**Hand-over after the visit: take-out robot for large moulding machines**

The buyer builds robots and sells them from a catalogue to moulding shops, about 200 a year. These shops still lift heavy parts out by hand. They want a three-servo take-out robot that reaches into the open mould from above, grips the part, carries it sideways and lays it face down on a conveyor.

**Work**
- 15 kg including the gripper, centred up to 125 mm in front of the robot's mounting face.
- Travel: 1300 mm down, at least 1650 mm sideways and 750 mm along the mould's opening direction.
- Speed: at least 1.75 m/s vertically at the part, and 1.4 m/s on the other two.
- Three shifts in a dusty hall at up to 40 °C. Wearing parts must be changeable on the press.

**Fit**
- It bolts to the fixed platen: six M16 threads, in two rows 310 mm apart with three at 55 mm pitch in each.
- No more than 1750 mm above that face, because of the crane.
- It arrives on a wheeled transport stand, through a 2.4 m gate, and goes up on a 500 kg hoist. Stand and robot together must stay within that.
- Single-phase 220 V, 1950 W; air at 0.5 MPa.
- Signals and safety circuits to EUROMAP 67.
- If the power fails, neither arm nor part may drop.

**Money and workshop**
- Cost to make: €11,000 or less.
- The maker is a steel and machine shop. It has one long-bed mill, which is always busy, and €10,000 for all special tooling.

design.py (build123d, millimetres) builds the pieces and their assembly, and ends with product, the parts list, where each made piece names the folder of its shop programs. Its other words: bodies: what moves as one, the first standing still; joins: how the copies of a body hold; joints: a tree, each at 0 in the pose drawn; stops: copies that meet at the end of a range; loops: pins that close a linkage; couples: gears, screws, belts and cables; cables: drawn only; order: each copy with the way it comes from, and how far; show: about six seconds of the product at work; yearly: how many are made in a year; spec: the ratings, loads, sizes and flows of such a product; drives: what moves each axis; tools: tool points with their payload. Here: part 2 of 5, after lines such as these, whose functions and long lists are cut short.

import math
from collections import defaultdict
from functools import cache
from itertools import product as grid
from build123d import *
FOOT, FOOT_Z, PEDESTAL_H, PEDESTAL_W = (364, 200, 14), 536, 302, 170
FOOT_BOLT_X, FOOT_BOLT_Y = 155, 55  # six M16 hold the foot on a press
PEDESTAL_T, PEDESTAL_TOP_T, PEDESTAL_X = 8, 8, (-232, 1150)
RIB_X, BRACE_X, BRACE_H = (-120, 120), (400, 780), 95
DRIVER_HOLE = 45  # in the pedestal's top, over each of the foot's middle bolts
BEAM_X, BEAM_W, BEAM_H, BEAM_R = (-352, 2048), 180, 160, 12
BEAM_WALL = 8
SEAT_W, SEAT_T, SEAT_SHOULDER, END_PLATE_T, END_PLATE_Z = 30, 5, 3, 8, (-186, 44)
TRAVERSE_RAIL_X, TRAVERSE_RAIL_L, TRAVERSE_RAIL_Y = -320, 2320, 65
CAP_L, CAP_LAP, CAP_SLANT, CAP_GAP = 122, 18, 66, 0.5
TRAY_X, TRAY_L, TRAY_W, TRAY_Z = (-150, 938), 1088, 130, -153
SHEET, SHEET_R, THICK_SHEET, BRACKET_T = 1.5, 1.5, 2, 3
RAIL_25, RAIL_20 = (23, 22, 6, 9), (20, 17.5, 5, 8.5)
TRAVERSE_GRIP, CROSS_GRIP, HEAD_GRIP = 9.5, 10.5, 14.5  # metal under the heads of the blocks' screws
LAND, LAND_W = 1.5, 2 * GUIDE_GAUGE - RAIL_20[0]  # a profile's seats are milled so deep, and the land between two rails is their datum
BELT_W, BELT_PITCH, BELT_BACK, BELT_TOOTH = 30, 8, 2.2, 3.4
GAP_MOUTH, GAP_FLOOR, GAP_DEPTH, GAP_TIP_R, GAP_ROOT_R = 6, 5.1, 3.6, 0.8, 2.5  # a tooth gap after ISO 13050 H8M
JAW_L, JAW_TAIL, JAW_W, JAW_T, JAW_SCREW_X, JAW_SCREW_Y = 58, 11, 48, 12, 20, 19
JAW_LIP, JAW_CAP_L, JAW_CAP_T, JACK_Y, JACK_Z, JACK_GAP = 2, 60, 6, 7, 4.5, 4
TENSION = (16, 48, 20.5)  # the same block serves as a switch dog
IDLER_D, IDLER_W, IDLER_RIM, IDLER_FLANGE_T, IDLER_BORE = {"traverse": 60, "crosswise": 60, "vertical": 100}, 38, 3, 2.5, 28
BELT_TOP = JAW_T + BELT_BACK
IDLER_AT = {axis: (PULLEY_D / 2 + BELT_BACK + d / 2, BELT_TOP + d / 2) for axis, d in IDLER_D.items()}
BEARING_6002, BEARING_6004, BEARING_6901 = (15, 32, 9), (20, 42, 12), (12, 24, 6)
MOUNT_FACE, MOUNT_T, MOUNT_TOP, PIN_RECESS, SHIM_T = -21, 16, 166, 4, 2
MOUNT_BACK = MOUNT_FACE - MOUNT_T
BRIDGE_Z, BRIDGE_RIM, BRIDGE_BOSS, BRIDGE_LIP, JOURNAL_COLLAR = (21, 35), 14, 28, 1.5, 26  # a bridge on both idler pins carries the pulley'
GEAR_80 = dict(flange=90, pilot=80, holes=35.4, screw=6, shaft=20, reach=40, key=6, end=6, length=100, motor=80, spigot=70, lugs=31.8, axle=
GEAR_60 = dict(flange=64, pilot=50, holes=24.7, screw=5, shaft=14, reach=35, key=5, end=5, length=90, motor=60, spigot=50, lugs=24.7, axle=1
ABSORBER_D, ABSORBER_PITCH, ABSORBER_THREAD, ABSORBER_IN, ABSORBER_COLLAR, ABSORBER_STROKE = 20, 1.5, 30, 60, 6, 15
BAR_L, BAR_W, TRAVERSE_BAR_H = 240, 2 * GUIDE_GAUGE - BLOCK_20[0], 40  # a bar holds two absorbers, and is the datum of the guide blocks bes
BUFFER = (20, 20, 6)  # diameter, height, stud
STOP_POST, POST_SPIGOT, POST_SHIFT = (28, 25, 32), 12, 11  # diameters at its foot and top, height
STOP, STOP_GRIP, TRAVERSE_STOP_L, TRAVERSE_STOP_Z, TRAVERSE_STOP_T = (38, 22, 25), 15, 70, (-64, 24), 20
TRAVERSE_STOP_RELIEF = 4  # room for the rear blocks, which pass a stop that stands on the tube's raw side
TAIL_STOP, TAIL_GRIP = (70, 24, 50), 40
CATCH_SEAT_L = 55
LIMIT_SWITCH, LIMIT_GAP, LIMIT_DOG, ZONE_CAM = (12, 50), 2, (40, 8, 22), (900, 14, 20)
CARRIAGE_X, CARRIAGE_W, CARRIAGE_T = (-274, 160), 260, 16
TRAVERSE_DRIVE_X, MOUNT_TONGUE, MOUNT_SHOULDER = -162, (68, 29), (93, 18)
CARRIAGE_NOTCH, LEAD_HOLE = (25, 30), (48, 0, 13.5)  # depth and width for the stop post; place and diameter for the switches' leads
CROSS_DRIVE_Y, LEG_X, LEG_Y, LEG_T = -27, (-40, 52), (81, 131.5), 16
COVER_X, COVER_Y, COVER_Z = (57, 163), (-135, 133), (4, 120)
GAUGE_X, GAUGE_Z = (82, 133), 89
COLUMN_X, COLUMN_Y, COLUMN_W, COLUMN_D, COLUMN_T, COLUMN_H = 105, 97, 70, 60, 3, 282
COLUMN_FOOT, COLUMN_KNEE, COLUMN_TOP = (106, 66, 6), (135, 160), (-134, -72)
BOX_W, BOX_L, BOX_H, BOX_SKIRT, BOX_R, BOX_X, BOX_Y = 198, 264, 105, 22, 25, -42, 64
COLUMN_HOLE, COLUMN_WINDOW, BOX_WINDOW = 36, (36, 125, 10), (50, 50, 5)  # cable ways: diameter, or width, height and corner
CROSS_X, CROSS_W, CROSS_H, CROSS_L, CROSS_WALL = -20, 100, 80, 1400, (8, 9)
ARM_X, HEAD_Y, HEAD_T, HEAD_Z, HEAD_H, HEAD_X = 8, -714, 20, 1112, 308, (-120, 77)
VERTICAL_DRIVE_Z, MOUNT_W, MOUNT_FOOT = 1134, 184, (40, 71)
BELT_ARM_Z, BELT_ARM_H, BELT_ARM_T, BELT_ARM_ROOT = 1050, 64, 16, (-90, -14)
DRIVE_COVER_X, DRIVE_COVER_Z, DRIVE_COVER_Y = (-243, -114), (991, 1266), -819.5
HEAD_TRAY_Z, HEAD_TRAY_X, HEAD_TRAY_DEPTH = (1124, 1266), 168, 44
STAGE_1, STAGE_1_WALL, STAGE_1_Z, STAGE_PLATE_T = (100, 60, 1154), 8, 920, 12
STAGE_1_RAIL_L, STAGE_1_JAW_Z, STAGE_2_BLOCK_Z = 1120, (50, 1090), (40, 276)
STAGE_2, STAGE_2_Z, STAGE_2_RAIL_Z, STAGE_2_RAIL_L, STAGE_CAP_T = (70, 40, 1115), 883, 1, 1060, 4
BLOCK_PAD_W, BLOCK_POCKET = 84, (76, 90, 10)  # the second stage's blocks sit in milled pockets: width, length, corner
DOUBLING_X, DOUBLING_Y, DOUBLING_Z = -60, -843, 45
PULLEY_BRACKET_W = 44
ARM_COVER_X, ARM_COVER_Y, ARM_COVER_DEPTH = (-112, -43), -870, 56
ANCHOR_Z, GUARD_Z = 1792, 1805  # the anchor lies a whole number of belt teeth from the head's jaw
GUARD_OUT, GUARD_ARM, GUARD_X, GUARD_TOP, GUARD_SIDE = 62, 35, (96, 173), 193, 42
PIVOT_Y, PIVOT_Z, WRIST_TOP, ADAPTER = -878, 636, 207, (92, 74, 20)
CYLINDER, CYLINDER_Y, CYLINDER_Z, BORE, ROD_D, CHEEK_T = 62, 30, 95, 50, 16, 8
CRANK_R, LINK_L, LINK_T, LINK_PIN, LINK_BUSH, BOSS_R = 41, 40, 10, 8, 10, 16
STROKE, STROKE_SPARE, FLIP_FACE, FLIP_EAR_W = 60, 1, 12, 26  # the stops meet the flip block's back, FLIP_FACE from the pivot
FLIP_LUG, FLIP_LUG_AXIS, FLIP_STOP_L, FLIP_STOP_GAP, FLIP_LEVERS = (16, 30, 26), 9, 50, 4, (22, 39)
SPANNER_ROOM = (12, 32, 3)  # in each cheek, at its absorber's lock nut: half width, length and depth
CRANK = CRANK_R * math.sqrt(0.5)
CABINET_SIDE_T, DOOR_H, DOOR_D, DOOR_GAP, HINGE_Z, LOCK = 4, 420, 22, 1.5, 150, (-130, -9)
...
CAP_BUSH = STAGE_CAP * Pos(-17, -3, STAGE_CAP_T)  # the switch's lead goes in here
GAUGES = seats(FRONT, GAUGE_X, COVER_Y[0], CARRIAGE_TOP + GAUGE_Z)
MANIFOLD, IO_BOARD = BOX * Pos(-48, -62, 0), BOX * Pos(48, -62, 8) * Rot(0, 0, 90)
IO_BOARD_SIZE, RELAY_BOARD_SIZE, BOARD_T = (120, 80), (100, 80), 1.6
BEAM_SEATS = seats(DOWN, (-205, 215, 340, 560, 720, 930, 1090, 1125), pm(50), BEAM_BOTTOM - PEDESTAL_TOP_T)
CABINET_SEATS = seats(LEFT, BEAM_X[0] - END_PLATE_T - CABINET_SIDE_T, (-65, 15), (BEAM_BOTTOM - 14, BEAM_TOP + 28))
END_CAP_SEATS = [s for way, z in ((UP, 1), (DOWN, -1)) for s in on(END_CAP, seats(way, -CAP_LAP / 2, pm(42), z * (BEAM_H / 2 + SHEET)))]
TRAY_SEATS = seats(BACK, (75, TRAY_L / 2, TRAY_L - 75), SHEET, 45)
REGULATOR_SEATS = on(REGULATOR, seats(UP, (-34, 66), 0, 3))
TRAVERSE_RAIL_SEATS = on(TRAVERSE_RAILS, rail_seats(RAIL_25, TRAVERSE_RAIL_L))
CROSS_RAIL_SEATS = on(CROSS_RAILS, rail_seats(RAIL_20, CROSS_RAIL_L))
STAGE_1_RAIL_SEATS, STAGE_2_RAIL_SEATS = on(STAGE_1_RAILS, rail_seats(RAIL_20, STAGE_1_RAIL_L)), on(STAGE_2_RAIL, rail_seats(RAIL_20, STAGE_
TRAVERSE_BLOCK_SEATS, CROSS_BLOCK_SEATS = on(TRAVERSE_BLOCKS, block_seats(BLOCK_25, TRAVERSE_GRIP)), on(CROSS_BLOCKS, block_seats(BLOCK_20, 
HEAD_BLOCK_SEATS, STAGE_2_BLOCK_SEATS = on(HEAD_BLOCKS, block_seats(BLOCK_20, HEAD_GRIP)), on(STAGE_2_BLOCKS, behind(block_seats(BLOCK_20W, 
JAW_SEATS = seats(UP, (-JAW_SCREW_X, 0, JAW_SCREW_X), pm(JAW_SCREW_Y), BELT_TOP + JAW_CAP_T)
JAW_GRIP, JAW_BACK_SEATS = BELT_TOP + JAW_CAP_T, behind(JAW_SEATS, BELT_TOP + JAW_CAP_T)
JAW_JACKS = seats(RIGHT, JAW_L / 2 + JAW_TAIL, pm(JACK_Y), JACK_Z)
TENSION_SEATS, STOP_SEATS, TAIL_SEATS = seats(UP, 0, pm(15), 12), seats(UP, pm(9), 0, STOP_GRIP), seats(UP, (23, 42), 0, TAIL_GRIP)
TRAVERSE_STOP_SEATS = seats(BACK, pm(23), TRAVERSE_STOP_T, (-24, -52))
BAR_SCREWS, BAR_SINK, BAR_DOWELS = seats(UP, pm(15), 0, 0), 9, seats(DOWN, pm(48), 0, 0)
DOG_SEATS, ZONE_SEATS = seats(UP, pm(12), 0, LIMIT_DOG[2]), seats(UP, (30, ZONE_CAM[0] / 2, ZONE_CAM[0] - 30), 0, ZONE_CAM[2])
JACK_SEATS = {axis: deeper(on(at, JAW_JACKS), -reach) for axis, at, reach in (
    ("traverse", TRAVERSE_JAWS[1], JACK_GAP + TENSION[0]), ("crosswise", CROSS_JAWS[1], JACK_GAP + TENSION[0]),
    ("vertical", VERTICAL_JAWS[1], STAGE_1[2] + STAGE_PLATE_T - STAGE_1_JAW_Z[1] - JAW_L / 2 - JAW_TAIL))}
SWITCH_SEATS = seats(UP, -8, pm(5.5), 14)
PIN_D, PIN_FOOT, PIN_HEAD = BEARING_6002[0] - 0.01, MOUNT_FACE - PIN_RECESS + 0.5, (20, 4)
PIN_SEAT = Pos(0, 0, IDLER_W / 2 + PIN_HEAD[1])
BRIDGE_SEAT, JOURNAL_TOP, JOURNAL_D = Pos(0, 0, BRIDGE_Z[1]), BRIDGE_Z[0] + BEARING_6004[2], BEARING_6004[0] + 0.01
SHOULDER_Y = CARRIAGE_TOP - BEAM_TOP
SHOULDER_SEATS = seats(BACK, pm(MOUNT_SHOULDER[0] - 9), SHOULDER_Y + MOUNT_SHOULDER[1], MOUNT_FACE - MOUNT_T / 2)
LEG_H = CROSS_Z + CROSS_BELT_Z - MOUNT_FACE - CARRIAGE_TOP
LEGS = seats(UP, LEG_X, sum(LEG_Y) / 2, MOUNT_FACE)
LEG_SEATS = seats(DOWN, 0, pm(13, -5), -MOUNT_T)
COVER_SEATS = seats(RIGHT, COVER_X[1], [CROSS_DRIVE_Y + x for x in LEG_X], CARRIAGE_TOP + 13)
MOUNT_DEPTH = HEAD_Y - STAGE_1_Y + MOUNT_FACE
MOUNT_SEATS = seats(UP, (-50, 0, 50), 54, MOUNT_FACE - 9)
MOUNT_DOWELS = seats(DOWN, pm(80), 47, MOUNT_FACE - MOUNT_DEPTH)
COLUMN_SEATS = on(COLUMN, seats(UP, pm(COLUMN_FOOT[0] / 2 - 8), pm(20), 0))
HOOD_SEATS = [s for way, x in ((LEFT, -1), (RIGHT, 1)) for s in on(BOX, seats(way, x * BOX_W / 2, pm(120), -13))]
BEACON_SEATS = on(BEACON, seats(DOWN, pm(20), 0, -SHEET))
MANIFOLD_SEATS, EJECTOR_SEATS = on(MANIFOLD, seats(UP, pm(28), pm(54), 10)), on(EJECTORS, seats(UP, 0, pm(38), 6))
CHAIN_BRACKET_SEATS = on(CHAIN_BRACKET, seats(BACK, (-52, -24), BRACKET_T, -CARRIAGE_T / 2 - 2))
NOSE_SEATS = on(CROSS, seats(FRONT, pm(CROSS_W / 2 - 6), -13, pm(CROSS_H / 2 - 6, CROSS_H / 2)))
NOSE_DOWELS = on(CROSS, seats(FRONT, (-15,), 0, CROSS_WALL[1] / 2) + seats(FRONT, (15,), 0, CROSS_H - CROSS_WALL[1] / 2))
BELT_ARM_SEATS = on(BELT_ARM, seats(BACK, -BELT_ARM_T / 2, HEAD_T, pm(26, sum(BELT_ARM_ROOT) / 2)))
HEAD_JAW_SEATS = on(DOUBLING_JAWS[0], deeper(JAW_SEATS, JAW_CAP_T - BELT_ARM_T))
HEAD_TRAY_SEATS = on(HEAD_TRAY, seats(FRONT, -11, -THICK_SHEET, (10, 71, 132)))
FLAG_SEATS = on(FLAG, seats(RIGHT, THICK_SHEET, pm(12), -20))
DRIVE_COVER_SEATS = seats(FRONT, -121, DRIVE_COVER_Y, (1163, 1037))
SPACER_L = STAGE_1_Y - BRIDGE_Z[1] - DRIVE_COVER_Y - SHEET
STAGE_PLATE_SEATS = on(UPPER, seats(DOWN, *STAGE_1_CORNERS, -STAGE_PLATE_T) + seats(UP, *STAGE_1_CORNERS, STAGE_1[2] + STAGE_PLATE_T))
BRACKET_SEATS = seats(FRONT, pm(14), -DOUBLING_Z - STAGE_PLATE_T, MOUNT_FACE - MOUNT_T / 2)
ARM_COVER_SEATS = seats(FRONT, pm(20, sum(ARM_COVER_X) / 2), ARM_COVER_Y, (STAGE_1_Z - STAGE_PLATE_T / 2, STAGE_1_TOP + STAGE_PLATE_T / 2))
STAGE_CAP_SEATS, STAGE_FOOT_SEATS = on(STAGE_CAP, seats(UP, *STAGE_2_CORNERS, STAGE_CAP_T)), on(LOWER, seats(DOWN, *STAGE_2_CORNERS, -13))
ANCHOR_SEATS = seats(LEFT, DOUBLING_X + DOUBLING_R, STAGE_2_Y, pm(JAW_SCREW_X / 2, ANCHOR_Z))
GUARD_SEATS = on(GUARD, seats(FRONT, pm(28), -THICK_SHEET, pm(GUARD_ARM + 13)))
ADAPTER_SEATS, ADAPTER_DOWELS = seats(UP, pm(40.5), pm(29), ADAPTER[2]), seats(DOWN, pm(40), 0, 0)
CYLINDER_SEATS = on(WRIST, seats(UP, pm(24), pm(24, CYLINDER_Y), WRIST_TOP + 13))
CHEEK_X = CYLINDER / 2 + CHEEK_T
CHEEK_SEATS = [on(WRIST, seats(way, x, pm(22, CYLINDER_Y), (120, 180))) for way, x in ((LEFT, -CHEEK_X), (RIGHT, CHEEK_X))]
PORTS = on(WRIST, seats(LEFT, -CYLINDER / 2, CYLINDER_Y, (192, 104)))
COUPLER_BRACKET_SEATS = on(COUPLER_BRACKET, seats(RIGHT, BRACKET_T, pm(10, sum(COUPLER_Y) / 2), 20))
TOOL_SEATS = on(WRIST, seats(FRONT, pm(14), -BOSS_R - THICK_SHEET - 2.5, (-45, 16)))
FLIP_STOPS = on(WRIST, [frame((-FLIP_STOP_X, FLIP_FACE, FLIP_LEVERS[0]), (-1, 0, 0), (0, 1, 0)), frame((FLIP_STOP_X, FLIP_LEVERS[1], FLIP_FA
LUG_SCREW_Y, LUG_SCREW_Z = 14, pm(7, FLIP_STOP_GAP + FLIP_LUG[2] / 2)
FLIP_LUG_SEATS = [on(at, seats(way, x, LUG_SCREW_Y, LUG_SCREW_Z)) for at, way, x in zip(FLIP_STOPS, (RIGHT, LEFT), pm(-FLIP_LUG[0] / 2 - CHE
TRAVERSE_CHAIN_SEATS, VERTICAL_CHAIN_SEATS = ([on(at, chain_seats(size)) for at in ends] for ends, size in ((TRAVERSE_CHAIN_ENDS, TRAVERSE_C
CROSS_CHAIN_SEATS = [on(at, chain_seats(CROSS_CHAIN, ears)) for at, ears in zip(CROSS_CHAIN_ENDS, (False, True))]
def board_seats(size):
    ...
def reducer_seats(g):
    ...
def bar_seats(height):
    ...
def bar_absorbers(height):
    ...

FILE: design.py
@cache
def make_pedestal_side():
    heel, (x0, x1) = FOOT[0] / 2 - 2, PEDESTAL_X
    with BuildPart() as p:
        plate(rounded((-heel, 0), (heel, 0), (heel, 58, 45), (x1, 222, 45), (x1, RIB_H), (x0, RIB_H), (-heel, 170, 400)), PEDESTAL_T)
        pull(rounded((562, 188, 5), (664, 203, 3), (664, 215, 3), (562, 219, 5)), Plane.XY, (0, PEDESTAL_T), CUT)
    return p.part


@cache
def make_pedestal_rear():
    with BuildPart() as p:
        add(make_pedestal_side())
        holes(into(PEDESTAL_SIDES[1], REGULATOR_SEATS), 6, PEDESTAL_T, 3)  # for the filter regulator
    return p.part


@cache
def make_pedestal_rib():
    with BuildPart() as p:
        plate(panel(pm(PEDESTAL_IN), (0, RIB_H)), PEDESTAL_T)
        holes(seats(UP, 0, RIB_H - 90, PEDESTAL_T), 80, PEDESTAL_T)
    return p.part


@cache
def make_pedestal_brace():
    with BuildPart() as p:
        plate(rounded((-PEDESTAL_IN, 0), (PEDESTAL_IN, 0), (PEDESTAL_IN, -BRACE_H), (40, -BRACE_H), (0, -50, 25), (-40, -BRACE_H), (-PEDESTAL_IN, -BRACE_H)), PEDESTAL_T)
    return p.part


@cache
def make_pedestal_top():
    with BuildPart() as p:
        plate(panel(PEDESTAL_X, pm(BEAM_W / 2), 3), PEDESTAL_TOP_T)
        holes(into(PEDESTAL_TOP, BEAM_SEATS), CLEAR[8], PEDESTAL_TOP_T)
        holes(seats(UP, pm(FOOT_BOLT_X), 0, PEDESTAL_TOP_T), DRIVER_HOLE, PEDESTAL_TOP_T)
    return p.part


@cache
def make_traverse_beam():
    with BuildPart() as p:
        with BuildSketch(end(BEAM_X[0])):
            with Locations((0, -BEAM_H / 2)):
                RectangleRounded(BEAM_W, BEAM_H, BEAM_R)
                RectangleRounded(BEAM_W - 2 * BEAM_WALL, BEAM_H - 2 * BEAM_WALL, BEAM_R - BEAM_WALL, mode=CUT)
        extrude(amount=BEAM_X[1] - BEAM_X[0])
        for places, m, grip in ((TRAVERSE_RAIL_SEATS, 6, RAIL_25[1] - RAIL_25[3] + SEAT_T), (BEAM_SEATS, 8, PEDESTAL_TOP_T), (on(TRAVERSE_JAWS, JAW_SEATS), 5, JAW_GRIP),
                                (on([TENSION_BLOCKS[0], *TRAVERSE_DOGS], TENSION_SEATS), 5, 12), (END_CAP_SEATS, 5, SHEET), (on(TRAYS, TRAY_SEATS), 6, SHEET),
                                (on(TRAVERSE_STOPS, TRAVERSE_STOP_SEATS), 8, TRAVERSE_STOP_T), (on(ZONE, ZONE_SEATS), 5, ZONE_CAM[2])):
            holes(into(BEAM, places), m, BEAM_WALL + 1, grip)
    return p.part


SEAT_Y = (SEAT_W - RAIL_25[0]) / 2 - 1


@cache
def make_rail_seat():
    with BuildPart() as p:
        block((0, TRAVERSE_RAIL_L), pm(SEAT_W / 2, SEAT_Y), (-SEAT_T, SEAT_SHOULDER))
        block((0, TRAVERSE_RAIL_L), (-SEAT_W, RAIL_25[0] / 2), (0, SEAT_SHOULDER), CUT)  # the rail is pushed against this shoulder
        holes(seats(UP, rail_holes(TRAVERSE_RAIL_L), 0, 0), 6, SEAT_T)
    return p.part


@cache
def make_end_plate():
    with BuildPart() as p:
        pull(panel(pm(BEAM_W / 2), END_PLATE_Z, 6), end(0), (-END_PLATE_T, 0))
        holes(into(END_PLATE, CABINET_SEATS), 8, END_PLATE_T, CABINET_SIDE_T)
    return p.part


def cap_corners(inset):
    """The end cap from the side: the top runs out to a nose, and the end leans back from there."""
    h = BEAM_H / 2 + SHEET - inset
    slope = CAP_SLANT / (BEAM_H + 2 * SHEET)
    back = inset * math.hypot(1, slope)
    return (-CAP_LAP, -h), (CAP_L - CAP_SLANT + inset * slope - back, -h, 18 - inset), (CAP_L - inset * slope - back, h, 22 - inset), (-CAP_LAP, h)


@cache
def make_end_cap():
    a, b, c, d = cap_corners(0)
    with BuildPart() as p:
        pull(strip(SHEET, a, (*b[:2], b[2] - SHEET), (*c[:2], c[2] - SHEET), d), side(0), pm(BEAM_W / 2 + CAP_GAP))
        block((-CAP_LAP, 8), pm(TENSION[1] / 2 + 3), (0, BEAM_H), CUT)  # clears the belt's tension block
        holes(into(END_CAP, END_CAP_SEATS), CLEAR[5], SHEET)
    return p.part


@cache
def make_end_cap_side():
    with BuildPart() as p:
        plate(rounded(*cap_corners(0)), SHEET)
    return p.part


@cache
def make_chain_tray():
    with BuildPart() as p:
        pull(strip(SHEET, (0, 60), (0, -SHEET, SHEET_R), (TRAY_W, -SHEET, SHEET_R), (TRAY_W, 28)), end(0), (0, TRAY_L - CAP_GAP))
        holes(TRAY_SEATS, CLEAR[6], SHEET)
        holes(into(TRAYS[1], TRAVERSE_CHAIN_SEATS[1]), CLEAR[4], SHEET, -SHEET)
    return p.part


# ---------------------------------------------------------------- belt ends and stops
JAW_TEETH, JAW_CHANNEL, TAKE_UP = [BELT_PITCH * k for k in range(-3, 4)], BELT_W + 0.2, 6
FIXED_JAW_SHIFT = 2  # its slots lie so far toward its tail, behind which the end plate stands


def jaw(tail):
    """A block with a channel for the belt, and round-bottomed gaps for seven of its teeth."""
    top = JAW_T + JAW_LIP
    plate(panel((-JAW_L / 2, JAW_L / 2 + tail), pm(JAW_W / 2), 1), top)
    block(pm(JAW_L), pm(JAW_CHANNEL / 2), (JAW_T, top), CUT)
    slots(side(-JAW_W / 2), [(x, top) for x in JAW_TEETH], 2 * (JAW_LIP + GAP_DEPTH), GAP_MOUTH, 90, JAW_W)


@cache
def make_belt_jaw():
    with BuildPart() as p:
        jaw(JAW_TAIL)
        slots(Plane.XY.offset(BELT_TOP), [(s.position.X, s.position.Y) for s in JAW_SEATS], CLEAR[5] + TAKE_UP, CLEAR[5], 0, BELT_TOP)
        tapped(JAW_JACKS, 5, 15)
    return p.part


@cache
def make_fixed_jaw():
    """It is set in its slots and clamped before the jaw at the other end is jacked."""
    with BuildPart() as p:
        jaw(0)
        slots(Plane.XY.offset(BELT_TOP), [(s.position.X + FIXED_JAW_SHIFT, s.position.Y) for s in JAW_SEATS], CLEAR[5] + TAKE_UP, CLEAR[5], 0, BELT_TOP)
    return p.part


@cache
def make_doubling_jaw():
    with BuildPart() as p:
        jaw(0)
        holes(JAW_BACK_SEATS, CLEAR[5], BELT_TOP)
    return p.part


@cache
def make_head_jaw():
    with BuildPart() as p:
        jaw(0)
        holes(JAW_BACK_SEATS, 5, BELT_TOP)
        holes(JAW_BACK_SEATS, CLEAR[5], BELT_TOP, JAW_T - GAP_DEPTH)
    return p.part


@cache
def make_belt_cap():
    with BuildPart() as p:
        plate(panel(pm(JAW_CAP_L / 2), pm(JAW_W / 2), 2), JAW_CAP_T)
        holes(deeper(JAW_SEATS, BELT_TOP), CLEAR[5], JAW_CAP_T)
    return p.part


@cache
def make_buffer_cap():
    with BuildPart() as p:
        add(make_belt_cap())
        holes([POST_SEAT], POST_SPIGOT + 0.2, JAW_CAP_T)
    return p.part


@cache
def make_stop_post():
    """Steel, and welded into its cap; the carriage reaches it only at the end of its absorber's stroke."""
    foot, top, h = STOP_POST
    with BuildPart() as p:
        turned((0, 1 - JAW_CAP_T), (POST_SPIGOT, 1 - JAW_CAP_T), (POST_SPIGOT, 0), (foot, 0), (top, h - 3), (top - 6, h), (0, h))
    return p.part


@cache
def make_belt_anchor():
    with BuildPart() as p:
        plate(panel(pm(JAW_CAP_L / 2), pm(JAW_W / 2), 2), JAW_CAP_T)
        holes(deeper(JAW_SEATS, BELT_TOP), 5, JAW_CAP_T)
        countersinks(into(ANCHOR, ANCHOR_SEATS), 6, JAW_CAP_T)
    return p.part


@cache
def make_tension_block():
    with BuildPart() as p:
        Box(*TENSION, align=BASE)
        counterbores(TENSION_SEATS, 5, 12)
        holes(seats(RIGHT, TENSION[0] / 2, pm(JACK_Y), JACK_Z), CLEAR[5], TENSION[0])
    return p.part


@cache
def make_stop_block():
    with BuildPart() as p:
        Box(*STOP, align=BASE)
        counterbores(STOP_SEATS, 8, STOP_GRIP)
    return p.part


@cache
def make_traverse_stop():
    with BuildPart() as p:
        pull(panel(pm(TRAVERSE_STOP_L / 2), TRAVERSE_STOP_Z, 3), side(0), (-TRAVERSE_STOP_T, 0))
        block(pm(TRAVERSE_STOP_L / 2), (0, TRAVERSE_STOP_RELIEF), (0, TRAVERSE_STOP_Z[1]), CUT)
        holes(TRAVERSE_STOP_SEATS, CLEAR[8], TRAVERSE_STOP_T)
    return p.part


def absorber_bar(height):
    with BuildPart() as p:
        Box(BAR_L, BAR_W, height, align=BASE)
        counterbores(bar_seats(height), 8, height - BAR_SINK)
        dowel_holes(BAR_DOWELS, DOWEL + SLIP, 9)
        blind(bar_absorbers(height), ABSORBER_D, ABSORBER_THREAD + 3, ABSORBER_D - ABSORBER_PITCH, ABSORBER_IN - ABSORBER_THREAD - 2)
    return p.part


@cache
def make_absorber_bar():
    return absorber_bar(BAR_W)


@cache
def make_traverse_bar():
    return absorber_bar(TRAVERSE_BAR_H)


@cache
def make_catch_block():
    with BuildPart() as p:
        Box(STOP[0], STAGE_2[0], BAR_W, align=BASE)
        counterbores(STOP_SEATS, 8, STOP_GRIP)
        holes(CATCH_ABSORBERS, ABSORBER_D, STOP[0])
    return p.part


@cache
def make_limit_dog():
    with BuildPart() as p:
        Box(*LIMIT_DOG, align=BASE)
        holes(DOG_SEATS, CLEAR[4], LIMIT_DOG[2])
    return p.part


@cache
def make_zone_cam():
    with BuildPart() as p:
        block((0, ZONE_CAM[0]), pm(ZONE_CAM[1] / 2), (0, ZONE_CAM[2]))
        countersinks(ZONE_SEATS, 5, ZONE_CAM[2])
    return p.part


@cache
def make_tail_stop():
    length, width, height = TAIL_STOP
    with BuildPart() as p:
        pull(rounded((0, 0), (length, 0, 2), (length, 20, 6), (length - 20, height, 6), (0, height, 2)), side(0), pm(width / 2))
        counterbores(TAIL_SEATS, 8, TAIL_GRIP)
        tapped([TAIL_BUFFER], BUFFER[2], 10)
    return p.part


# ---------------------------------------------------------------- idlers and drive mounts
def bearing_bore():
    """Seats for two 6002 bearings, with the shoulder between them."""
    _, d, w = BEARING_6002
    rod(IDLER_BORE, *pm(IDLER_W / 2), CUT)
    seat_bores(seats(UP, 0, 0, IDLER_W / 2) + seats(DOWN, 0, 0, -IDLER_W / 2), d + LIGHT_PRESS, w)


def flanged(d, flange):
    a, b = IDLER_W / 2, IDLER_W / 2 - IDLER_FLANGE_T
    turned((0, -a), (flange, -a), (flange, -b), (d, -b), (d, b), (flange, b), (flange, a), (0, a))


@cache
def make_idler(d):
    with BuildPart() as p:
        flanged(d, d + 2 * IDLER_RIM)
        bearing_bore()
    return p.part


def pin(head):
    d, foot, top = PIN_D, PIN_FOOT, PIN_SEAT.position.Z
    turned((0, foot), (d - 2 * LEAD, foot), (d, foot + LEAD), (d, top - PIN_HEAD[1]), (head, top - PIN_HEAD[1]), (head, top), (0, top))


@cache
def make_idler_pin():
    with BuildPart() as p:
        pin(PIN_HEAD[0])
        countersinks([PIN_SEAT], 8, PIN_SEAT.position.Z - PIN_FOOT)
    return p.part


@cache
def make_bridge_pin():
    """An idler's pin, whose head centres the bridge."""
    with BuildPart() as p:
        pin(PIN_HEAD[0] - 0.01)
        holes([PIN_SEAT], CLEAR[8], PIN_SEAT.position.Z - PIN_FOOT)
    return p.part


def journal_corners(g):
    """From the spigot in the pulley's bore, over the collar, to the seat of the outer bearing."""
    d, foot, top = g["shaft"] - 0.01, MOUNT_BACK + g["reach"] + 1, JOURNAL_TOP
    seat = BRIDGE_Z[0]
    return [(d - 2 * LEAD, foot), (d, foot + LEAD), (d, PULLEY_FACE), (JOURNAL_COLLAR, PULLEY_FACE), (JOURNAL_COLLAR, seat), (JOURNAL_D, seat), (JOURNAL_D, top - LEAD), (JOURNAL_D - 2 * LEAD, top)]


@cache
def make_journal(axis):
    g = GEAR[axis]
    corners = journal_corners(g)
    with BuildPart() as p:
        turned((0, corners[0][1]), *corners, (0, JOURNAL_TOP))
        countersinks([Pos(0, 0, JOURNAL_TOP)], g["end"], JOURNAL_TOP - corners[0][1])
    return p.part

@cache
def make_bridge(axis):
    """The outer ring floats in its bore behind a lip, as the reducer locates the shaft. The vertical drive's bridge has ears for the cover."""
    (x, y), height, rim, boss, (near, far) = IDLER_AT[axis], GEAR[axis]["height"], BRIDGE_RIM, BRIDGE_BOSS, BRIDGE_Z
    arm = [(x + 2 * rim, y + 8, 6), (x + 2 * rim, y + 24, 6), (boss, y + 24, 8)] if axis == "vertical" else [(x + rim, y + rim, 8), (boss, y + rim, 8)]
    half = [(x + rim, y - rim, 8), *arm, (boss, height + boss, 20)]
    with BuildPart() as p:
        pull(rounded(*half, *((-c[0], *c[1:]) for c in half[::-1])), Plane.XY, BRIDGE_Z)
        seat_bores(seats(DOWN, 0, height, near), BEARING_6004[1] + SLIP, far - near - BRIDGE_LIP)
        holes(seats(UP, 0, height, far), BEARING_6004[1] - 5, far - near)
        seat_bores(on(IDLERS[axis], [Pos(0, 0, near) * DOWN]), PIN_HEAD[0] + SLIP, PIN_SEAT.position.Z - near)
        countersinks(on(IDLERS[axis], [BRIDGE_SEAT]), 8, far - near)
        if axis == "vertical":
            holes(into(DRIVE[axis], DRIVE_COVER_SEATS), 4, far - near, SHEET + SPACER_L)
    return p.part


def pin_seats(places, depth=MOUNT_T):
    """A recess that centres an idler's pin, and the thread for its screw."""
    places = deeper(places, -MOUNT_FACE)
    seat_bores(places, BEARING_6002[0] + SLIP, PIN_RECESS)
    holes(places, 8, depth)


def reducer_seat(g):
    """The pilot bore and the four screws of a planetary reducer."""
    seat_bores(seats(DOWN, 0, g["height"], MOUNT_BACK), g["pilot"] + 0.03, MOUNT_T)
    counterbores(reducer_seats(g), g["screw"], MOUNT_T - 7)


@cache
def make_traverse_mount():
    (a, low), b, c, y0, y1 = MOUNT_TONGUE, MOUNT_SHOULDER[0], 50, SHOULDER_Y, SHOULDER_Y + MOUNT_SHOULDER[1]
    half = [(a, low, 6), (a, y0, 6), (b, y0, 1), (b, y1, 2), (c, y1, 8), (c, MOUNT_TOP, 8)]
    with BuildPart() as p:
        pull(rounded(*half, *((-c[0], *c[1:]) for c in half[::-1])), Plane.XY, (MOUNT_BACK, MOUNT_FACE))
        reducer_seat(GEAR_80)
        pin_seats(IDLERS["traverse"])
        holes(SHOULDER_SEATS, CLEAR[8], MOUNT_SHOULDER[1])
    return p.part


@cache
def make_crosswise_mount():
    with BuildPart() as p:
        pull(panel(pm(74), (18, LEG_Y[1] - 1), 5), Plane.XY, (MOUNT_BACK, MOUNT_FACE))
        reducer_seat(GEAR_60)
        pin_seats(IDLERS["crosswise"])
        holes(on(LEGS, LEG_SEATS), CLEAR[6], MOUNT_T)
        holes(into(DRIVE["crosswise"], on(SWITCHES[2], SWITCH_SEATS)), 3, MOUNT_T, 14)
    return p.part


@cache
def make_mount_leg():
    reach = (LEG_Y[1] - LEG_Y[0]) / 2
    with BuildPart() as p:
        block(pm(LEG_T / 2), pm(reach), (0, LEG_H))
        holes(LEG_SEATS, 7, LEG_H, MOUNT_T)
        tapped(into(DRIVE["crosswise"] * LEGS[0], COVER_SEATS[:1]), 4, 8, SHEET)
    return p.part


@cache
def make_vertical_mount():
    w, (low, step), top = MOUNT_W / 2, MOUNT_FOOT, MOUNT_TOP
    with BuildPart() as p:
        pull(rounded((-w, low, 5), (w, low, 5), (w, 100, 8), (50, top, 8), (-50, top, 8), (-w, 100, 8)), Plane.XY, (MOUNT_FACE - MOUNT_DEPTH, MOUNT_FACE))
        block(pm(w), (step, top), (MOUNT_FACE - MOUNT_DEPTH, MOUNT_BACK), CUT)
        reducer_seat(GEAR_80)
        pin_seats(IDLERS["vertical"], MOUNT_DEPTH)
        counterbores(MOUNT_SEATS, 8, MOUNT_DEPTH - 9)
        dowel_holes(MOUNT_DOWELS, DOWEL + SLIP, 9)
    return p.part


# ---------------------------------------------------------------- carriage
def drive_windows():
    """For the traverse idlers, and for their mount and bridge."""
    idlers = IDLER_AT["traverse"][0] + IDLER_D["traverse"] / 2 + IDLER_RIM + 3
    return panel(pm(idlers, TRAVERSE_DRIVE_X), pm(IDLER_W / 2 + 3), 8), panel(pm(MOUNT_TONGUE[0] + 7, TRAVERSE_DRIVE_X), (-BRIDGE_Z[1] - 4, 3 - MOUNT_BACK), 8)


@cache
def make_carriage_plate():
    drive, t, (x0, x1), w, (notch, gap) = DRIVE["traverse"], CARRIAGE_T, CARRIAGE_X, CARRIAGE_W / 2, CARRIAGE_NOTCH
    half = [(x0, w, 6), (x1, w, 6), (x1, gap / 2, 2), (x1 - notch, gap / 2, 8)]
    with BuildPart() as p:
        pull(rounded(*half, *((c[0], -c[1], c[2]) for c in half[::-1])), Plane.XY, (-t, 0))
        for opening in drive_windows():
            pull(opening, Plane.XY, (-t, 0), CUT)
        holes(seats(UP, *LEAD_HOLE[:2], 0), LEAD_HOLE[2], t)
        counterbores(into(CARRIAGE, TRAVERSE_BLOCK_SEATS), 6, TRAVERSE_GRIP)
        counterbores(into(CARRIAGE, CROSS_BLOCK_SEATS), 5, CROSS_GRIP)
        for places, m, grip in ((on(drive, SHOULDER_SEATS), 8, MOUNT_SHOULDER[1]), (on(DRIVE["crosswise"], on(LEGS, LEG_SEATS)), 6, MOUNT_T + LEG_H),
                                (COLUMN_SEATS, 6, COLUMN_FOOT[2]), (on(SWITCHES[:2], SWITCH_SEATS), 3, 14), (CROSS_LIMIT_SEAT, LIMIT_SWITCH[0], 0),
                                (on([CROSS_BAR, TRAVERSE_BAR], BAR_SCREWS), 8, 0), (on([CROSS_BAR, TRAVERSE_BAR], BAR_DOWELS), DOWEL + LIGHT_PRESS, -t)):
            holes(into(CARRIAGE, places), m, t, grip)
        tapped(into(CARRIAGE, CHAIN_BRACKET_SEATS), 5, 11, BRACKET_T)
    return p.part


@cache
def make_chain_bracket():
    t, reach = BRACKET_T, TRAVERSE_LOOP[1] + TRAVERSE_CHAIN[0] / 2 - CARRIAGE_W / 2
    with BuildPart() as p:
        pull(strip(t, (reach, CHAIN_SHOE + t), (0, CHAIN_SHOE + t, t), (0, -18)), end(0), (0, CHAIN_END))
        block((-62, 0), (0, t), (-18, -2))
        holes(into(CHAIN_BRACKET, CHAIN_BRACKET_SEATS), CLEAR[5], t)
        holes(into(CHAIN_BRACKET, TRAVERSE_CHAIN_SEATS[0]), CLEAR[4], t, -t)
    return p.part


@cache
def make_carriage_cover():
    (y0, y1), (z0, z1), left, relief = COVER_Y, COVER_Z, COVER_X[0] - COVER_X[1], SHEET + SHEET_R + 0.5
    with BuildPart() as p:
        pull(strip(SHEET, (left, y0), (0, y0, SHEET_R), (0, y1, SHEET_R), (-22, y1)), Plane.XY, (z0, z1 - relief))
        pull(strip(SHEET, (0, z1 - 10), (0, z1, SHEET_R), (left, z1)), side(0), (-y1 + relief, -y0 - relief))
        block((left, -17), (CROSS_DRIVE_Y - 35, y1), (z1 - SHEET, z1), CUT)  # the reducer and the column rise here
        holes(into(COVER, COVER_SEATS), CLEAR[4], SHEET)
        holes(into(COVER, GAUGES), 10.5, SHEET)
        holes(into(COVER, on(GAUGES, seats(UP, pm(10), 0, 0))), CLEAR[3], SHEET)
        holes(into(COVER, on(GAUGES, seats(UP, pm(11), -50, 0))), 2.5, SHEET)
        with BuildSketch(side(y0)) as knockouts:
            with Locations(*[(x - COVER_X[1], GAUGE_Z - 36) for x in GAUGE_X]), PolarLocations(0, 2):
                SlotArc(Edge.make_circle(9, start_angle=-70, end_angle=70), SHEET)
        extrude(knockouts.sketch, -SHEET, mode=CUT)
    return p.part


COLUMN_LEFT = ((COLUMN_TOP[0], COLUMN_H), (-COLUMN_W / 2, COLUMN_KNEE[0]), (-COLUMN_W / 2, 0))
COLUMN_RIGHT = ((COLUMN_W / 2, 0), (COLUMN_W / 2, COLUMN_KNEE[1]), (COLUMN_TOP[1], COLUMN_H))


@cache
def make_column_foot():
    with BuildPart() as p:
        pull(panel(pm(COLUMN_FOOT[0] / 2), pm(COLUMN_FOOT[1] / 2), 4), Plane.XY, (-COLUMN_FOOT[2], 0))
        holes(into(COLUMN, COLUMN_SEATS), CLEAR[6], COLUMN_FOOT[2])
    return p.part


def window(size, more=0):
    return panel(pm(size[0] / 2 + more), pm(size[1] / 2 + more), size[2] + more)


def column_cheek():
    plate(rounded(COLUMN_LEFT[0], (*COLUMN_LEFT[1], COLUMN_T), COLUMN_LEFT[2], COLUMN_RIGHT[0], (*COLUMN_RIGHT[1], 2 * COLUMN_T), COLUMN_RIGHT[2]), COLUMN_T)


@cache
def make_column_front():
    with BuildPart() as p:
        column_cheek()
        holes(into(COLUMN_FRONT, COLUMN_HOLES), COLUMN_HOLE, COLUMN_T)  # leads of the crosswise motor and of the switches
    return p.part


@cache
def make_column_back():
    with BuildPart() as p:
        column_cheek()
        pull(window(COLUMN_WINDOW), Plane(COLUMN_BACK.inverse() * COLUMN_INLET), (-COLUMN_T, 0), CUT)  # the harness comes in here
    return p.part


def column_wall(a, knee, b):
    with BuildPart() as p:
        pull(strip(COLUMN_T, a, (*knee, COLUMN_T), b), side(0), pm(COLUMN_D / 2 - COLUMN_T))
    return p.part


@cache
def make_column_outer():
    return column_wall(*COLUMN_RIGHT)


@cache
def make_column_inner():
    top = Vector(*COLUMN_LEFT[0]) + (Vector(*COLUMN_LEFT[1]) - Vector(*COLUMN_LEFT[0])).normalized() * 2
    return column_wall((top.X, top.Y), *COLUMN_LEFT[1:])


BOX_NUT_4 = deeper(MANIFOLD_SEATS, 10) + deeper(EJECTOR_SEATS, 6)


@cache
def make_box_floor():
    w, t = BOX_W / 2 - SHEET, THICK_SHEET
    with BuildPart() as p:
        pull(strip(t, (w, -BOX_SKIRT), (w, 0, t), (-w, 0, t), (-w, -BOX_SKIRT)), side(0), pm(BOX_L / 2 - SHEET - 0.5))
        pull(window(BOX_WINDOW), Plane(BOX.inverse() * COLUMN_MOUTH), (-t, 0), CUT)
        holes(into(BOX, deeper(HOOD_SEATS, SHEET) + BOX_NUT_4), CLINCH[4][0], t)
        holes(into(BOX, on(IO_BOARD, board_seats(IO_BOARD_SIZE))), STANDOFF[3], t, 8 + BOARD_T)
        holes(into(BOX, CROSS_CHAIN_SEATS[0]), CLEAR[4], t, -t)
    return p.part


@cache
def make_box_hood():
    w, r = BOX_W / 2, BOX_R - SHEET
    with BuildPart() as p:
        pull(strip(SHEET, (w, -BOX_SKIRT), (w, BOX_H, r), (-w, BOX_H, r), (-w, -BOX_SKIRT)), side(0), pm(BOX_L / 2))
        holes(into(BOX, HOOD_SEATS), CLEAR[4], SHEET)
        holes(into(BOX, BEACON_SEATS), CLEAR[4], SHEET)
        holes(into(BOX, [BEACON]), 10.5, SHEET)
        for x in (w, SHEET - w):
            slots(end(x), [(18 * k, 26) for k in range(-4, 5)], 38, 5, 50, SHEET)
            slots(end(x), [(-83, 34), (83, 18)], 14, 5, 50, SHEET)
    return p.part


def box_end():
    w, top, r = BOX_W / 2 - SHEET, BOX_H - SHEET, BOX_R - SHEET
    plate(rounded((-w, -BOX_SKIRT), (w, -BOX_SKIRT), (w, top, r), (-w, top, r)), SHEET)


@cache
def make_box_front():
    with BuildPart() as p:
        box_end()
    return p.part


@cache
def make_box_back():
    with BuildPart() as p:
        box_end()
        pull(panel(pm(CROSS_CHAIN[0] / 2 + 3, CROSS_X - BOX_X), (-2 * BOX_SKIRT, CHAIN_H + 4), 4), Plane.XY, (0, SHEET), CUT)  # for the chain
    return p.part


# ---------------------------------------------------------------- crosswise beam and head
@cache
def cross_section():
    with BuildSketch() as s:
        with Locations((0, CROSS_H / 2)):
            RectangleRounded(CROSS_W, CROSS_H, 5)
            RectangleRounded(CROSS_W - 2 * CROSS_WALL[0], CROSS_H - 2 * CROSS_WALL[1], 4, mode=CUT)
        add(panel(pm(LAND_W / 2), (-LAND, 0)))
    return s.face()


CROSS_WINDOWS = ((410, 100, 36), (34, 40, 26))  # from the nose, length, width: tubes go in at the top and out at the side


@cache
def make_crosswise_beam():
    (y0, l0, w0), (y1, l1, w1) = CROSS_WINDOWS
    with BuildPart() as p:
        pull(cross_section(), side(0), (-CROSS_L, 0))
        slots(Plane.XY.offset(CROSS_H), [(0, y0)], l0, w0, 90, CROSS_WALL[1])
        slots(end(CROSS_W / 2), [(y1, 27)], l1, w1, 0, CROSS_WALL[0])
        for places, m, grip in ((CROSS_RAIL_SEATS, 5, 9), (on(CROSS_STOP, STOP_SEATS), 8, STOP_GRIP), (on(TAIL, TAIL_SEATS), 8, TAIL_GRIP), (CROSS_CHAIN_SEATS[1], 5, CHAIN_SHOE - 0.2),
                                (on(CROSS_JAWS, JAW_SEATS), 5, JAW_GRIP), (on(TENSION_BLOCKS[1], TENSION_SEATS), 5, 12), (FLAG_SEATS, 4, THICK_SHEET), (on(CROSS_DOGS, DOG_SEATS), 4, LIMIT_DOG[2])):
            holes(into(CROSS, places), m, CROSS_WALL[1] + 4, grip)
        tapped(into(CROSS, NOSE_SEATS), 6, 14, 13)
        dowel_holes(into(CROSS, NOSE_DOWELS), DOWEL + LIGHT_PRESS, 8)
    return p.part


@cache
def make_home_flag():
    with BuildPart() as p:
        pull(panel(pm(21), (-28, 16), 3), end(0), (0, THICK_SHEET))
        holes(into(FLAG, FLAG_SEATS), CLEAR[4], THICK_SHEET)
    return p.part


@cache
def make_head_plate():
    t, mount = HEAD_T, DRIVE["vertical"]
    with BuildPart() as p:
        pull(panel(HEAD_X, pm(HEAD_H / 2), 3), side(0), (-t, 0))
        counterbores(into(HEAD, HEAD_BLOCK_SEATS), 5, HEAD_GRIP, 6)
        counterbores(into(HEAD, NOSE_SEATS), 6, 13, 7)
        holes(into(HEAD, BELT_ARM_SEATS), CLEAR[6], t)
        holes(seats(BACK, 50, t, pm(34)), CLEAR[12], t)  # for a sling's shackles
        for places, m, grip in ((on(mount, MOUNT_SEATS), 8, MOUNT_DEPTH - 9), (on(HEAD_BAR, BAR_SCREWS), 8, 0), (HEAD_TRAY_SEATS, 5, THICK_SHEET), (HEAD_LIMIT_SEAT, LIMIT_SWITCH[0], 0),
                                (on(mount, MOUNT_DOWELS) + on(HEAD_BAR, BAR_DOWELS), DOWEL + LIGHT_PRESS, -t), (NOSE_DOWELS, DOWEL + SLIP, -t)):
            holes(into(HEAD, places), m, t, grip)
    return p.part


@cache
def make_belt_arm():
    """Reaches under the lower idler, and rises beside the doubling pulley to its jaw."""
    reach, h, (low, high), neck, riser, back = DOUBLING_Y - HEAD_Y - JAW_W / 2, BELT_ARM_H / 2, BELT_ARM_ROOT, -50, (-107, -83), -98
    with BuildPart() as p:
        pull(rounded((0, low, 1), (0, high, 1), (-20, high, 4), (-36, neck, 8), (riser[1], neck, 8), (riser[1], -30, 4), (back, -17, 8), (back, h, 3), (reach, h, 3), (reach, -h, 3),
                     (riser[0], -h, 8), (riser[0], low, 10)), end(0), (-BELT_ARM_T, 0))
        holes(into(BELT_ARM, HEAD_JAW_SEATS), CLEAR[5], BELT_ARM_T)
        tapped(into(BELT_ARM, BELT_ARM_SEATS), 6, 13, HEAD_T)
    return p.part


@cache
def make_drive_cover():
    w, h, knee = DRIVE_COVER_X[1] - DRIVE_COVER_X[0], DRIVE_COVER_Z[1] - DRIVE_COVER_Z[0], 126
    relief = SHEET + SHEET_R + 0.5
    with BuildPart() as p:
        pull(rounded((relief, -relief), (relief, -knee), (w - 26, -h, 4), (w, -h, 3), (w, -relief)), side(0), (-SHEET, 0))
        pull(strip(SHEET, (0, 85), (0, 0, SHEET_R), (10, 0)), Plane.XY, (4 - knee, -relief))
        pull(strip(SHEET, (85, 0), (0, 0, SHEET_R), (0, -10)), end(0), (relief, w))
        slots(side(0), [(55, -52 - 32 * k) for k in range(3)], 58, 5, -45, SHEET)
        slots(side(0), [(69, -35), (41, -133)], 13, 5, -45, SHEET)
        holes(into(DRIVE_COVER, DRIVE_COVER_SEATS), CLEAR[4], SHEET)
    return p.part


def eyes(plane, spots, angle, depth):
    """The leaning eye-shaped windows of the chain guards."""
    eye = Face(Wire([Edge.make_three_point_arc((-18, 0), (0, way * 5.5), (18, 0)) for way in (1, -1)]))
    eye = eye.fillet_2d(2, eye.vertices())
    with BuildSketch(plane) as s:
        with Locations(*spots):
            add(eye, rotation=angle)
    extrude(s.sketch, -depth, dir=plane.z_dir, mode=CUT)


@cache
def make_head_tray():
    t, x, y, h = THICK_SHEET, HEAD_TRAY_X - ARM_X - HEAD_X[1], HEAD_TRAY_Y, HEAD_TRAY_Z[1] - HEAD_TRAY_Z[0]
    with BuildPart() as p:
        pull(strip(t, (-19, -t), (2 * t, -t, t), (2 * t, y, t), (x, y, t), (x, y - 10)), Plane.XY, (0, h))
        pull(rounded((y - 10, 0), (y - 10, h), (y - HEAD_TRAY_DEPTH, h, 10), (y - HEAD_TRAY_DEPTH, 0, 10)), end(x), (0, t))
        eyes(end(x + t), [(y - 23, 25 + 31 * k) for k in range(4)], 50, t)
        holes(into(HEAD_TRAY, HEAD_TRAY_SEATS), CLEAR[5], t)
        holes(into(HEAD_TRAY, VERTICAL_CHAIN_SEATS[1]), CLEAR[4], t, -t)
    return p.part


# ---------------------------------------------------------------- telescopic arm
def fluted(w, d, front, sides):
    """The outside of an arm profile, with fine flutes along its front and its right side."""
    RectangleRounded(w, d, 2)
    with Locations(*[(x, -d / 2) for x in front], *[(w / 2, y) for y in sides]):
        Rectangle(1.2, 1.2, rotation=45, mode=CUT)


@cache
def stage_1_section():
    w, d, _ = STAGE_1
    with BuildSketch() as s:
        fluted(w, d, pm(44), (-21, -15, 15, 21))
        RectangleRounded(w - 2 * STAGE_1_WALL, d - 2 * STAGE_1_WALL, 4, mode=CUT)
        add([panel(pm(LAND_W / 2), (d / 2, d / 2 + LAND)), panel(pm(BLOCK_PAD_W / 2), (-d / 2 - LAND, -d / 2))])
    return s.face()


@cache
def make_first_stage():
    with BuildPart() as p:
        plate(stage_1_section(), STAGE_1[2])
        for z in STAGE_2_BLOCK_Z:
            pull(Pos(0, z) * window(BLOCK_POCKET), side(-STAGE_1[1] / 2), (0, LAND), CUT)
        for places, m, grip in ((STAGE_1_RAIL_SEATS, 5, 9), (on(VERTICAL_STOPS + CATCH_STOPS, STOP_SEATS), 8, STOP_GRIP), (STAGE_2_BLOCK_SEATS, 5, 8), (on(ARM_DOG, TENSION_SEATS), 5, 12)):
            holes(into(UPPER, places), m, STAGE_1_WALL + 2, grip)
        holes(into(UPPER, on(VERTICAL_JAWS, JAW_SEATS)), 5, STAGE_1_WALL + 4, JAW_GRIP)
        holes(seats(FRONT, 24, -STAGE_1[1] / 2 - LAND, [STAGE_1[2] - 26 - 10 * k for k in range(3)]), 4, STAGE_1_WALL + 2)  # spare threads for a switch
        tapped(into(UPPER, on(VERTICAL_DOGS, DOG_SEATS)), 4, 9.5, LIMIT_DOG[2])
        tapped(into(UPPER, STAGE_PLATE_SEATS), 6, 15, STAGE_PLATE_T)
    return p.part


@cache
def make_stage_plate():
    w, d = STAGE_1[0] / 2, STAGE_1[1] / 2
    left, right, nose = ARM_COVER_X[0] + SHEET + 0.5 - ARM_X, ARM_COVER_X[1] + 5 - ARM_X, ARM_COVER_Y + SHEET - STAGE_1_Y
    with BuildPart() as p:
        plate(rounded((w, -d, 2), (w, d, 2), (-w, d, 2), (-w, 14, 8), (left, -20, 5), (left, nose, 3), (right, nose, 2), (right, -d, 7)), STAGE_PLATE_T)
        top = STAGE_PLATES[1]
        holes(into(top, STAGE_PLATE_SEATS[4:] + on(PULLEY_BRACKETS[1], BRACKET_SEATS)), CLEAR[6], STAGE_PLATE_T)
        holes(into(top, JACK_SEATS["vertical"]), CLEAR[5], STAGE_PLATE_T)
        tapped(into(top, ARM_COVER_SEATS[1::2]), 4, 9, SHEET)
    return p.part


@cache
def make_pulley_bracket():
    w, foot = PULLEY_BRACKET_W / 2, SHIM_T - DOUBLING_Z
    with BuildPart() as p:
        pull(rounded((-w, foot), (w, foot), (w, -12, 8), (12, 15, 8), (-12, 15, 8), (-w, -12, 8)), Plane.XY, (MOUNT_BACK, MOUNT_FACE))
        pin_seats([Pos()])
        tapped(BRACKET_SEATS, 6, 15, STAGE_PLATE_T + SHIM_T)
    return p.part


@cache
def make_bracket_shim():
    """Slides in under a pulley bracket; a thinner pack lets the two screws draw the doubling belt tighter. The pack's leaves are one piece."""
    with BuildPart() as p:
        plate(panel(pm(PULLEY_BRACKET_W / 2), (-MOUNT_T / 2 - 6, MOUNT_T / 2), 1), SHIM_T)
        slots(Plane.XY.offset(SHIM_T), [(s.position.X, MOUNT_T / 2) for s in BRACKET_SEATS], MOUNT_T + CLEAR[6], CLEAR[6], 90, SHIM_T)
    return p.part


@cache
def make_arm_cover():
    w = ARM_COVER_X[1] - ARM_COVER_X[0]
    with BuildPart() as p:
        pull(strip(SHEET, (0, ARM_COVER_DEPTH), (0, 0, SHEET_R), (w, 0)), Plane.XY, (0, STAGE_1[2] + 2 * STAGE_PLATE_T))
        holes(into(ARM_COVER, ARM_COVER_SEATS), CLEAR[4], SHEET)
    return p.part


@cache
def stage_2_section():
    w, d, _ = STAGE_2
    x, y0, y1, c = w / 2 - 7, 6 - d / 2, d / 2 - 8, 8
    with BuildSketch() as s:
        fluted(w, d, (-18, -6, 6, 18), ())
        add(rounded(*[(*v, 2) for v in ((c - x, y0), (x - c, y0), (x, y0 + c), (x, y1 - c + 2), (x - c + 2, y1), (c - 2 - x, y1), (-x, y1 - c + 2), (-x, y0 + c))]), mode=CUT)
        add(panel(pm(w / 2 - 2), (d / 2, d / 2 + LAND)))
    return s.face()


STAGE_2_WINDOWS = ((GUARD_Z - STAGE_2_Z, 44, 30, 7), (66, 80, 16, 11))  # height, length, width, depth: tubes go in at the front and out at the side

def rail_channel():
    """The seat of the second stage's rail, which is pushed against its left flank."""
    return panel((-RAIL_20[0] / 2, RAIL_20[0] / 2 + 1), (-10, STAGE_2_RAIL_Z + STAGE_2_RAIL_L + 8), 7)


def catch_seat():
    """The seat of the catch block, level with the rail's, with room for the absorbers' collars."""
    return panel(pm(STAGE_2[0] / 2 + 10), (STAGE_2[2] - CATCH_SEAT_L, STAGE_2[2] + 10), 7)


@cache
def make_second_stage():
    (z0, l0, w0, d0), (z1, l1, w1, d1) = STAGE_2_WINDOWS
    with BuildPart() as p:
        plate(stage_2_section(), STAGE_2[2])
        for seat in (rail_channel(), catch_seat()):
            pull(seat, side(STAGE_2[1] / 2), (-LAND, 0), CUT)
        holes(into(LOWER, on(CATCH, STOP_SEATS)), 8, 10, STOP_GRIP)
        slots(side(-STAGE_2[1] / 2), [(0, z0)], l0, w0, 90, d0)
        slots(end(STAGE_2[0] / 2), [(0, z1)], l1, w1, 90, d1)
        holes(into(LOWER, STAGE_2_RAIL_SEATS), 5, 9, 9)
        holes(into(LOWER, ANCHOR_SEATS), 6, 8, JAW_CAP_T)
        holes([s for s in into(LOWER, on(DOUBLING_JAWS[1], JAW_BACK_SEATS)) if s.position.Y < 0], CLEAR[5], 13, JAW_GRIP)  # room for the tips of the jaw's screws
        tapped(into(LOWER, GUARD_SEATS), 4, 7, THICK_SHEET)
        tapped(into(LOWER, STAGE_CAP_SEATS), 5, 10, STAGE_CAP_T)
        tapped(into(LOWER, STAGE_FOOT_SEATS), 6, 14, 13)
    return p.part


@cache
def make_stage_cap():
    with BuildPart() as p:
        plate(panel(pm(STAGE_2[0] / 2), pm(STAGE_2[1] / 2), 2), STAGE_CAP_T)
        holes(into(STAGE_CAP, STAGE_CAP_SEATS), CLEAR[5], STAGE_CAP_T)
        holes(into(STAGE_CAP, on(SWITCHES[3], SWITCH_SEATS)), 3, STAGE_CAP_T, 14)
        holes(into(STAGE_CAP, [CAP_BUSH]), 7, STAGE_CAP_T)
    return p.part


@cache
def make_chain_guard():
    t, (x0, x1), a, out, w = THICK_SHEET, GUARD_X, GUARD_ARM, -GUARD_OUT, STAGE_2[0] / 2
    edge, knee = 2 * t + 0.5, 42
    with BuildPart() as p:
        pull(rounded((-w, edge - a), (x1 - knee - edge * math.tan(math.radians(22.5)), edge - a), (x1 - edge, knee - a + edge * math.tan(math.radians(22.5))), (x1 - edge, GUARD_TOP),
                     (x0, GUARD_TOP, 3), (x0, a - edge, 3), (-w, a - edge)), side(out), (-t, 0))
        pull(strip(t, (-t, a + 22), (-t, a, t), (out, a, t), (out, a - 12)), end(0), pm(w))
        pull(strip(t, (out, 12 - a), (out, -a, t), (-t, -a, t), (-t, -a - 22)), end(0), pm(w))
        pull(strip(t, (out, 12 - a), (out, -a, t), (out + GUARD_SIDE, -a)), end(0), (w + 3, x1 - knee - 4))
        block((w, w + 3), (out, out + t), (-a, -a + 2 * t + 1.5), CUT)  # bend relief
        lean = Plane((x1 - knee, 0, -a), (0, 1, 0), (1, 0, 1))
        pull(strip(t, (out, 10), (out, 0, t), (out + GUARD_SIDE, 0)), lean, (4, knee * math.sqrt(2) - 4))
        pull(strip(t, (x1 - 10, out), (x1, out, t), (x1, out + 10)), Plane.XY, (knee - a + 4, GUARD_TOP))
        pull(rounded((out + 10, knee - a + 4), (out + GUARD_SIDE, knee - a + 4), (out + GUARD_SIDE, GUARD_TOP - 26, 3), (out + 20, GUARD_TOP, 3), (out + 10, GUARD_TOP)), end(x1), (-t, 0))
        eyes(end(x1), [(out + 22, 36 + 31 * k) for k in range(5)], -50, t)
        middle = (x0 + x1) / 2
        slots(side(out), [(middle, 99 + 21 * k) for k in range(3)], 42, 5, 45, t)
        slots(side(out), [(middle - 11, 152), (middle + 11, 88)], 11, 5, 45, t)
        chain = VERTICAL_CHAIN_ENDS[0].position - GUARD.position
        slots(side(out), [(chain.X, chain.Z)], 50, CLEAR[4], 0, t)
        holes(into(GUARD, GUARD_SEATS), CLEAR[4], t)
    return p.part


# ---------------------------------------------------------------- wrist
def adapter():
    plate(panel(pm(ADAPTER[0] / 2), pm(ADAPTER[1] / 2), 4), ADAPTER[2])


@cache
def make_arm_foot():
    with BuildPart() as p:
        adapter()
        counterbores(into(ADAPTERS[0], STAGE_FOOT_SEATS), 6, 13)
        holes(ADAPTER_SEATS, CLEAR[5], ADAPTER[2])
        holes(ADAPTER_DOWELS, DOWEL + SLIP, ADAPTER[2])
    return p.part


@cache
def make_wrist_flange():
    with BuildPart() as p:
        adapter()
        counterbores(into(ADAPTERS[1], CYLINDER_SEATS), 6, 13)
        holes(ADAPTER_SEATS, 5, ADAPTER[2])
        holes(ADAPTER_DOWELS, DOWEL + LIGHT_PRESS, ADAPTER[2])
    return p.part


def spanner_room(way):
    """A recess in the cheek's inner face, open to the back, in which a ring spanner or a socket turns the lock nut."""
    (half, length, _), nut = SPANNER_ROOM, FLIP_STOP_GAP + FLIP_LUG[2]
    return WRIST.inverse() * FLIP_STOPS[way > 0] * (end(-way * FLIP_LUG[0] / 2) * panel((-2.5 * half, half), (nut, nut + length), 6))


def cheek(way):
    """One cheek of the wrist, on the left (-1) or right (1) of the cylinder."""
    front, back, (_, d, w) = CYLINDER_Y - CYLINDER / 2, CYLINDER_Y + CYLINDER / 2, BEARING_6901
    pull(rounded((front, WRIST_TOP), (front, 36, 30), (-BOSS_R, 14, 10), (-BOSS_R, -BOSS_R, BOSS_R - 1), (22, -BOSS_R, 8), (48, 0, 6), (48, 50, 40), (back, 90, 40), (back, WRIST_TOP)),
         end(0), sorted((way * CYLINDER / 2, way * CHEEK_X)))
    inner = seats(LEFT if way > 0 else RIGHT, way * CYLINDER / 2, 0, 0)
    seat_bores(inner, d + LIGHT_PRESS, w)
    holes(inner, d - 5, CHEEK_T)
    extrude(spanner_room(way), SPANNER_ROOM[2], dir=(way, 0, 0), mode=CUT)
    countersinks(into(WRIST, CHEEK_SEATS[way > 0]), 6, CHEEK_T)
    countersinks(into(WRIST, FLIP_LUG_SEATS[way > 0]), 5, CHEEK_T)


@cache
def make_left_cheek():
    with BuildPart() as p:
        cheek(-1)
        holes(into(WRIST, PORTS), 16.5, CHEEK_T, -CHEEK_T)
    return p.part


@cache
def make_right_cheek():
    with BuildPart() as p:
        cheek(1)
        holes(into(WRIST, COUPLER_BRACKET_SEATS), 4, CHEEK_T, BRACKET_T)
    return p.part


FORK_W, FLIP_W, FLIP_Z, FLIP_BACK, FLIP_FORK, CLEVIS_FORK = LINK_T + 0.4, CYLINDER - 2, (-60, 30), 39, 13, 21


@cache
def make_flip_block():
    low, high = FLIP_Z
    with BuildPart() as p:
        pull(rounded((-BOSS_R, low, 2), (FLIP_FACE, low), (FLIP_BACK, -40, 10), (FLIP_BACK, -18, 10), (FLIP_FACE, -6, 12), (FLIP_FACE, high, 2), (-BOSS_R, high, 2)), end(0), pm(FLIP_W / 2))
        for way in (-1, 1):  # the faces that meet the stops
            block((way * FLIP_EAR_W / 2, way * FLIP_W / 2), (FLIP_FACE, FLIP_BACK), FLIP_Z, CUT)
        block(pm(FORK_W / 2), (FLIP_FORK, FLIP_BACK), FLIP_Z, CUT)  # for the link
        holes(seats(RIGHT, FLIP_W / 2, 0, 0), BEARING_6901[0] + PRESS, FLIP_W)
        holes(seats(RIGHT, FLIP_EAR_W / 2, CRANK, -CRANK), LINK_PIN + PRESS, FLIP_EAR_W)
        tapped(into(WRIST, TOOL_SEATS), 5, 10, THICK_SHEET + 2.5)
    return p.part


@cache
def make_stop_lug():
    w, h, length = FLIP_LUG
    with BuildPart() as p:
        block(pm(w / 2), (-FLIP_LUG_AXIS, h - FLIP_LUG_AXIS), (FLIP_STOP_GAP, FLIP_STOP_GAP + length))
        holes([Pos(0, 0, FLIP_STOP_GAP + length)], 10, length)
        holes(seats(RIGHT, w / 2, LUG_SCREW_Y, LUG_SCREW_Z), 5, w)
    return p.part


@cache
def make_link():
    with BuildPart() as p:
        with BuildSketch():
            with Locations((LINK_L / 2, 0)):
                SlotCenterToCenter(LINK_L, 18)
        extrude(amount=LINK_T / 2, both=True)
        holes(seats(UP, (0, LINK_L), 0, LINK_T / 2), LINK_BUSH + LIGHT_PRESS, LINK_T)
    return p.part
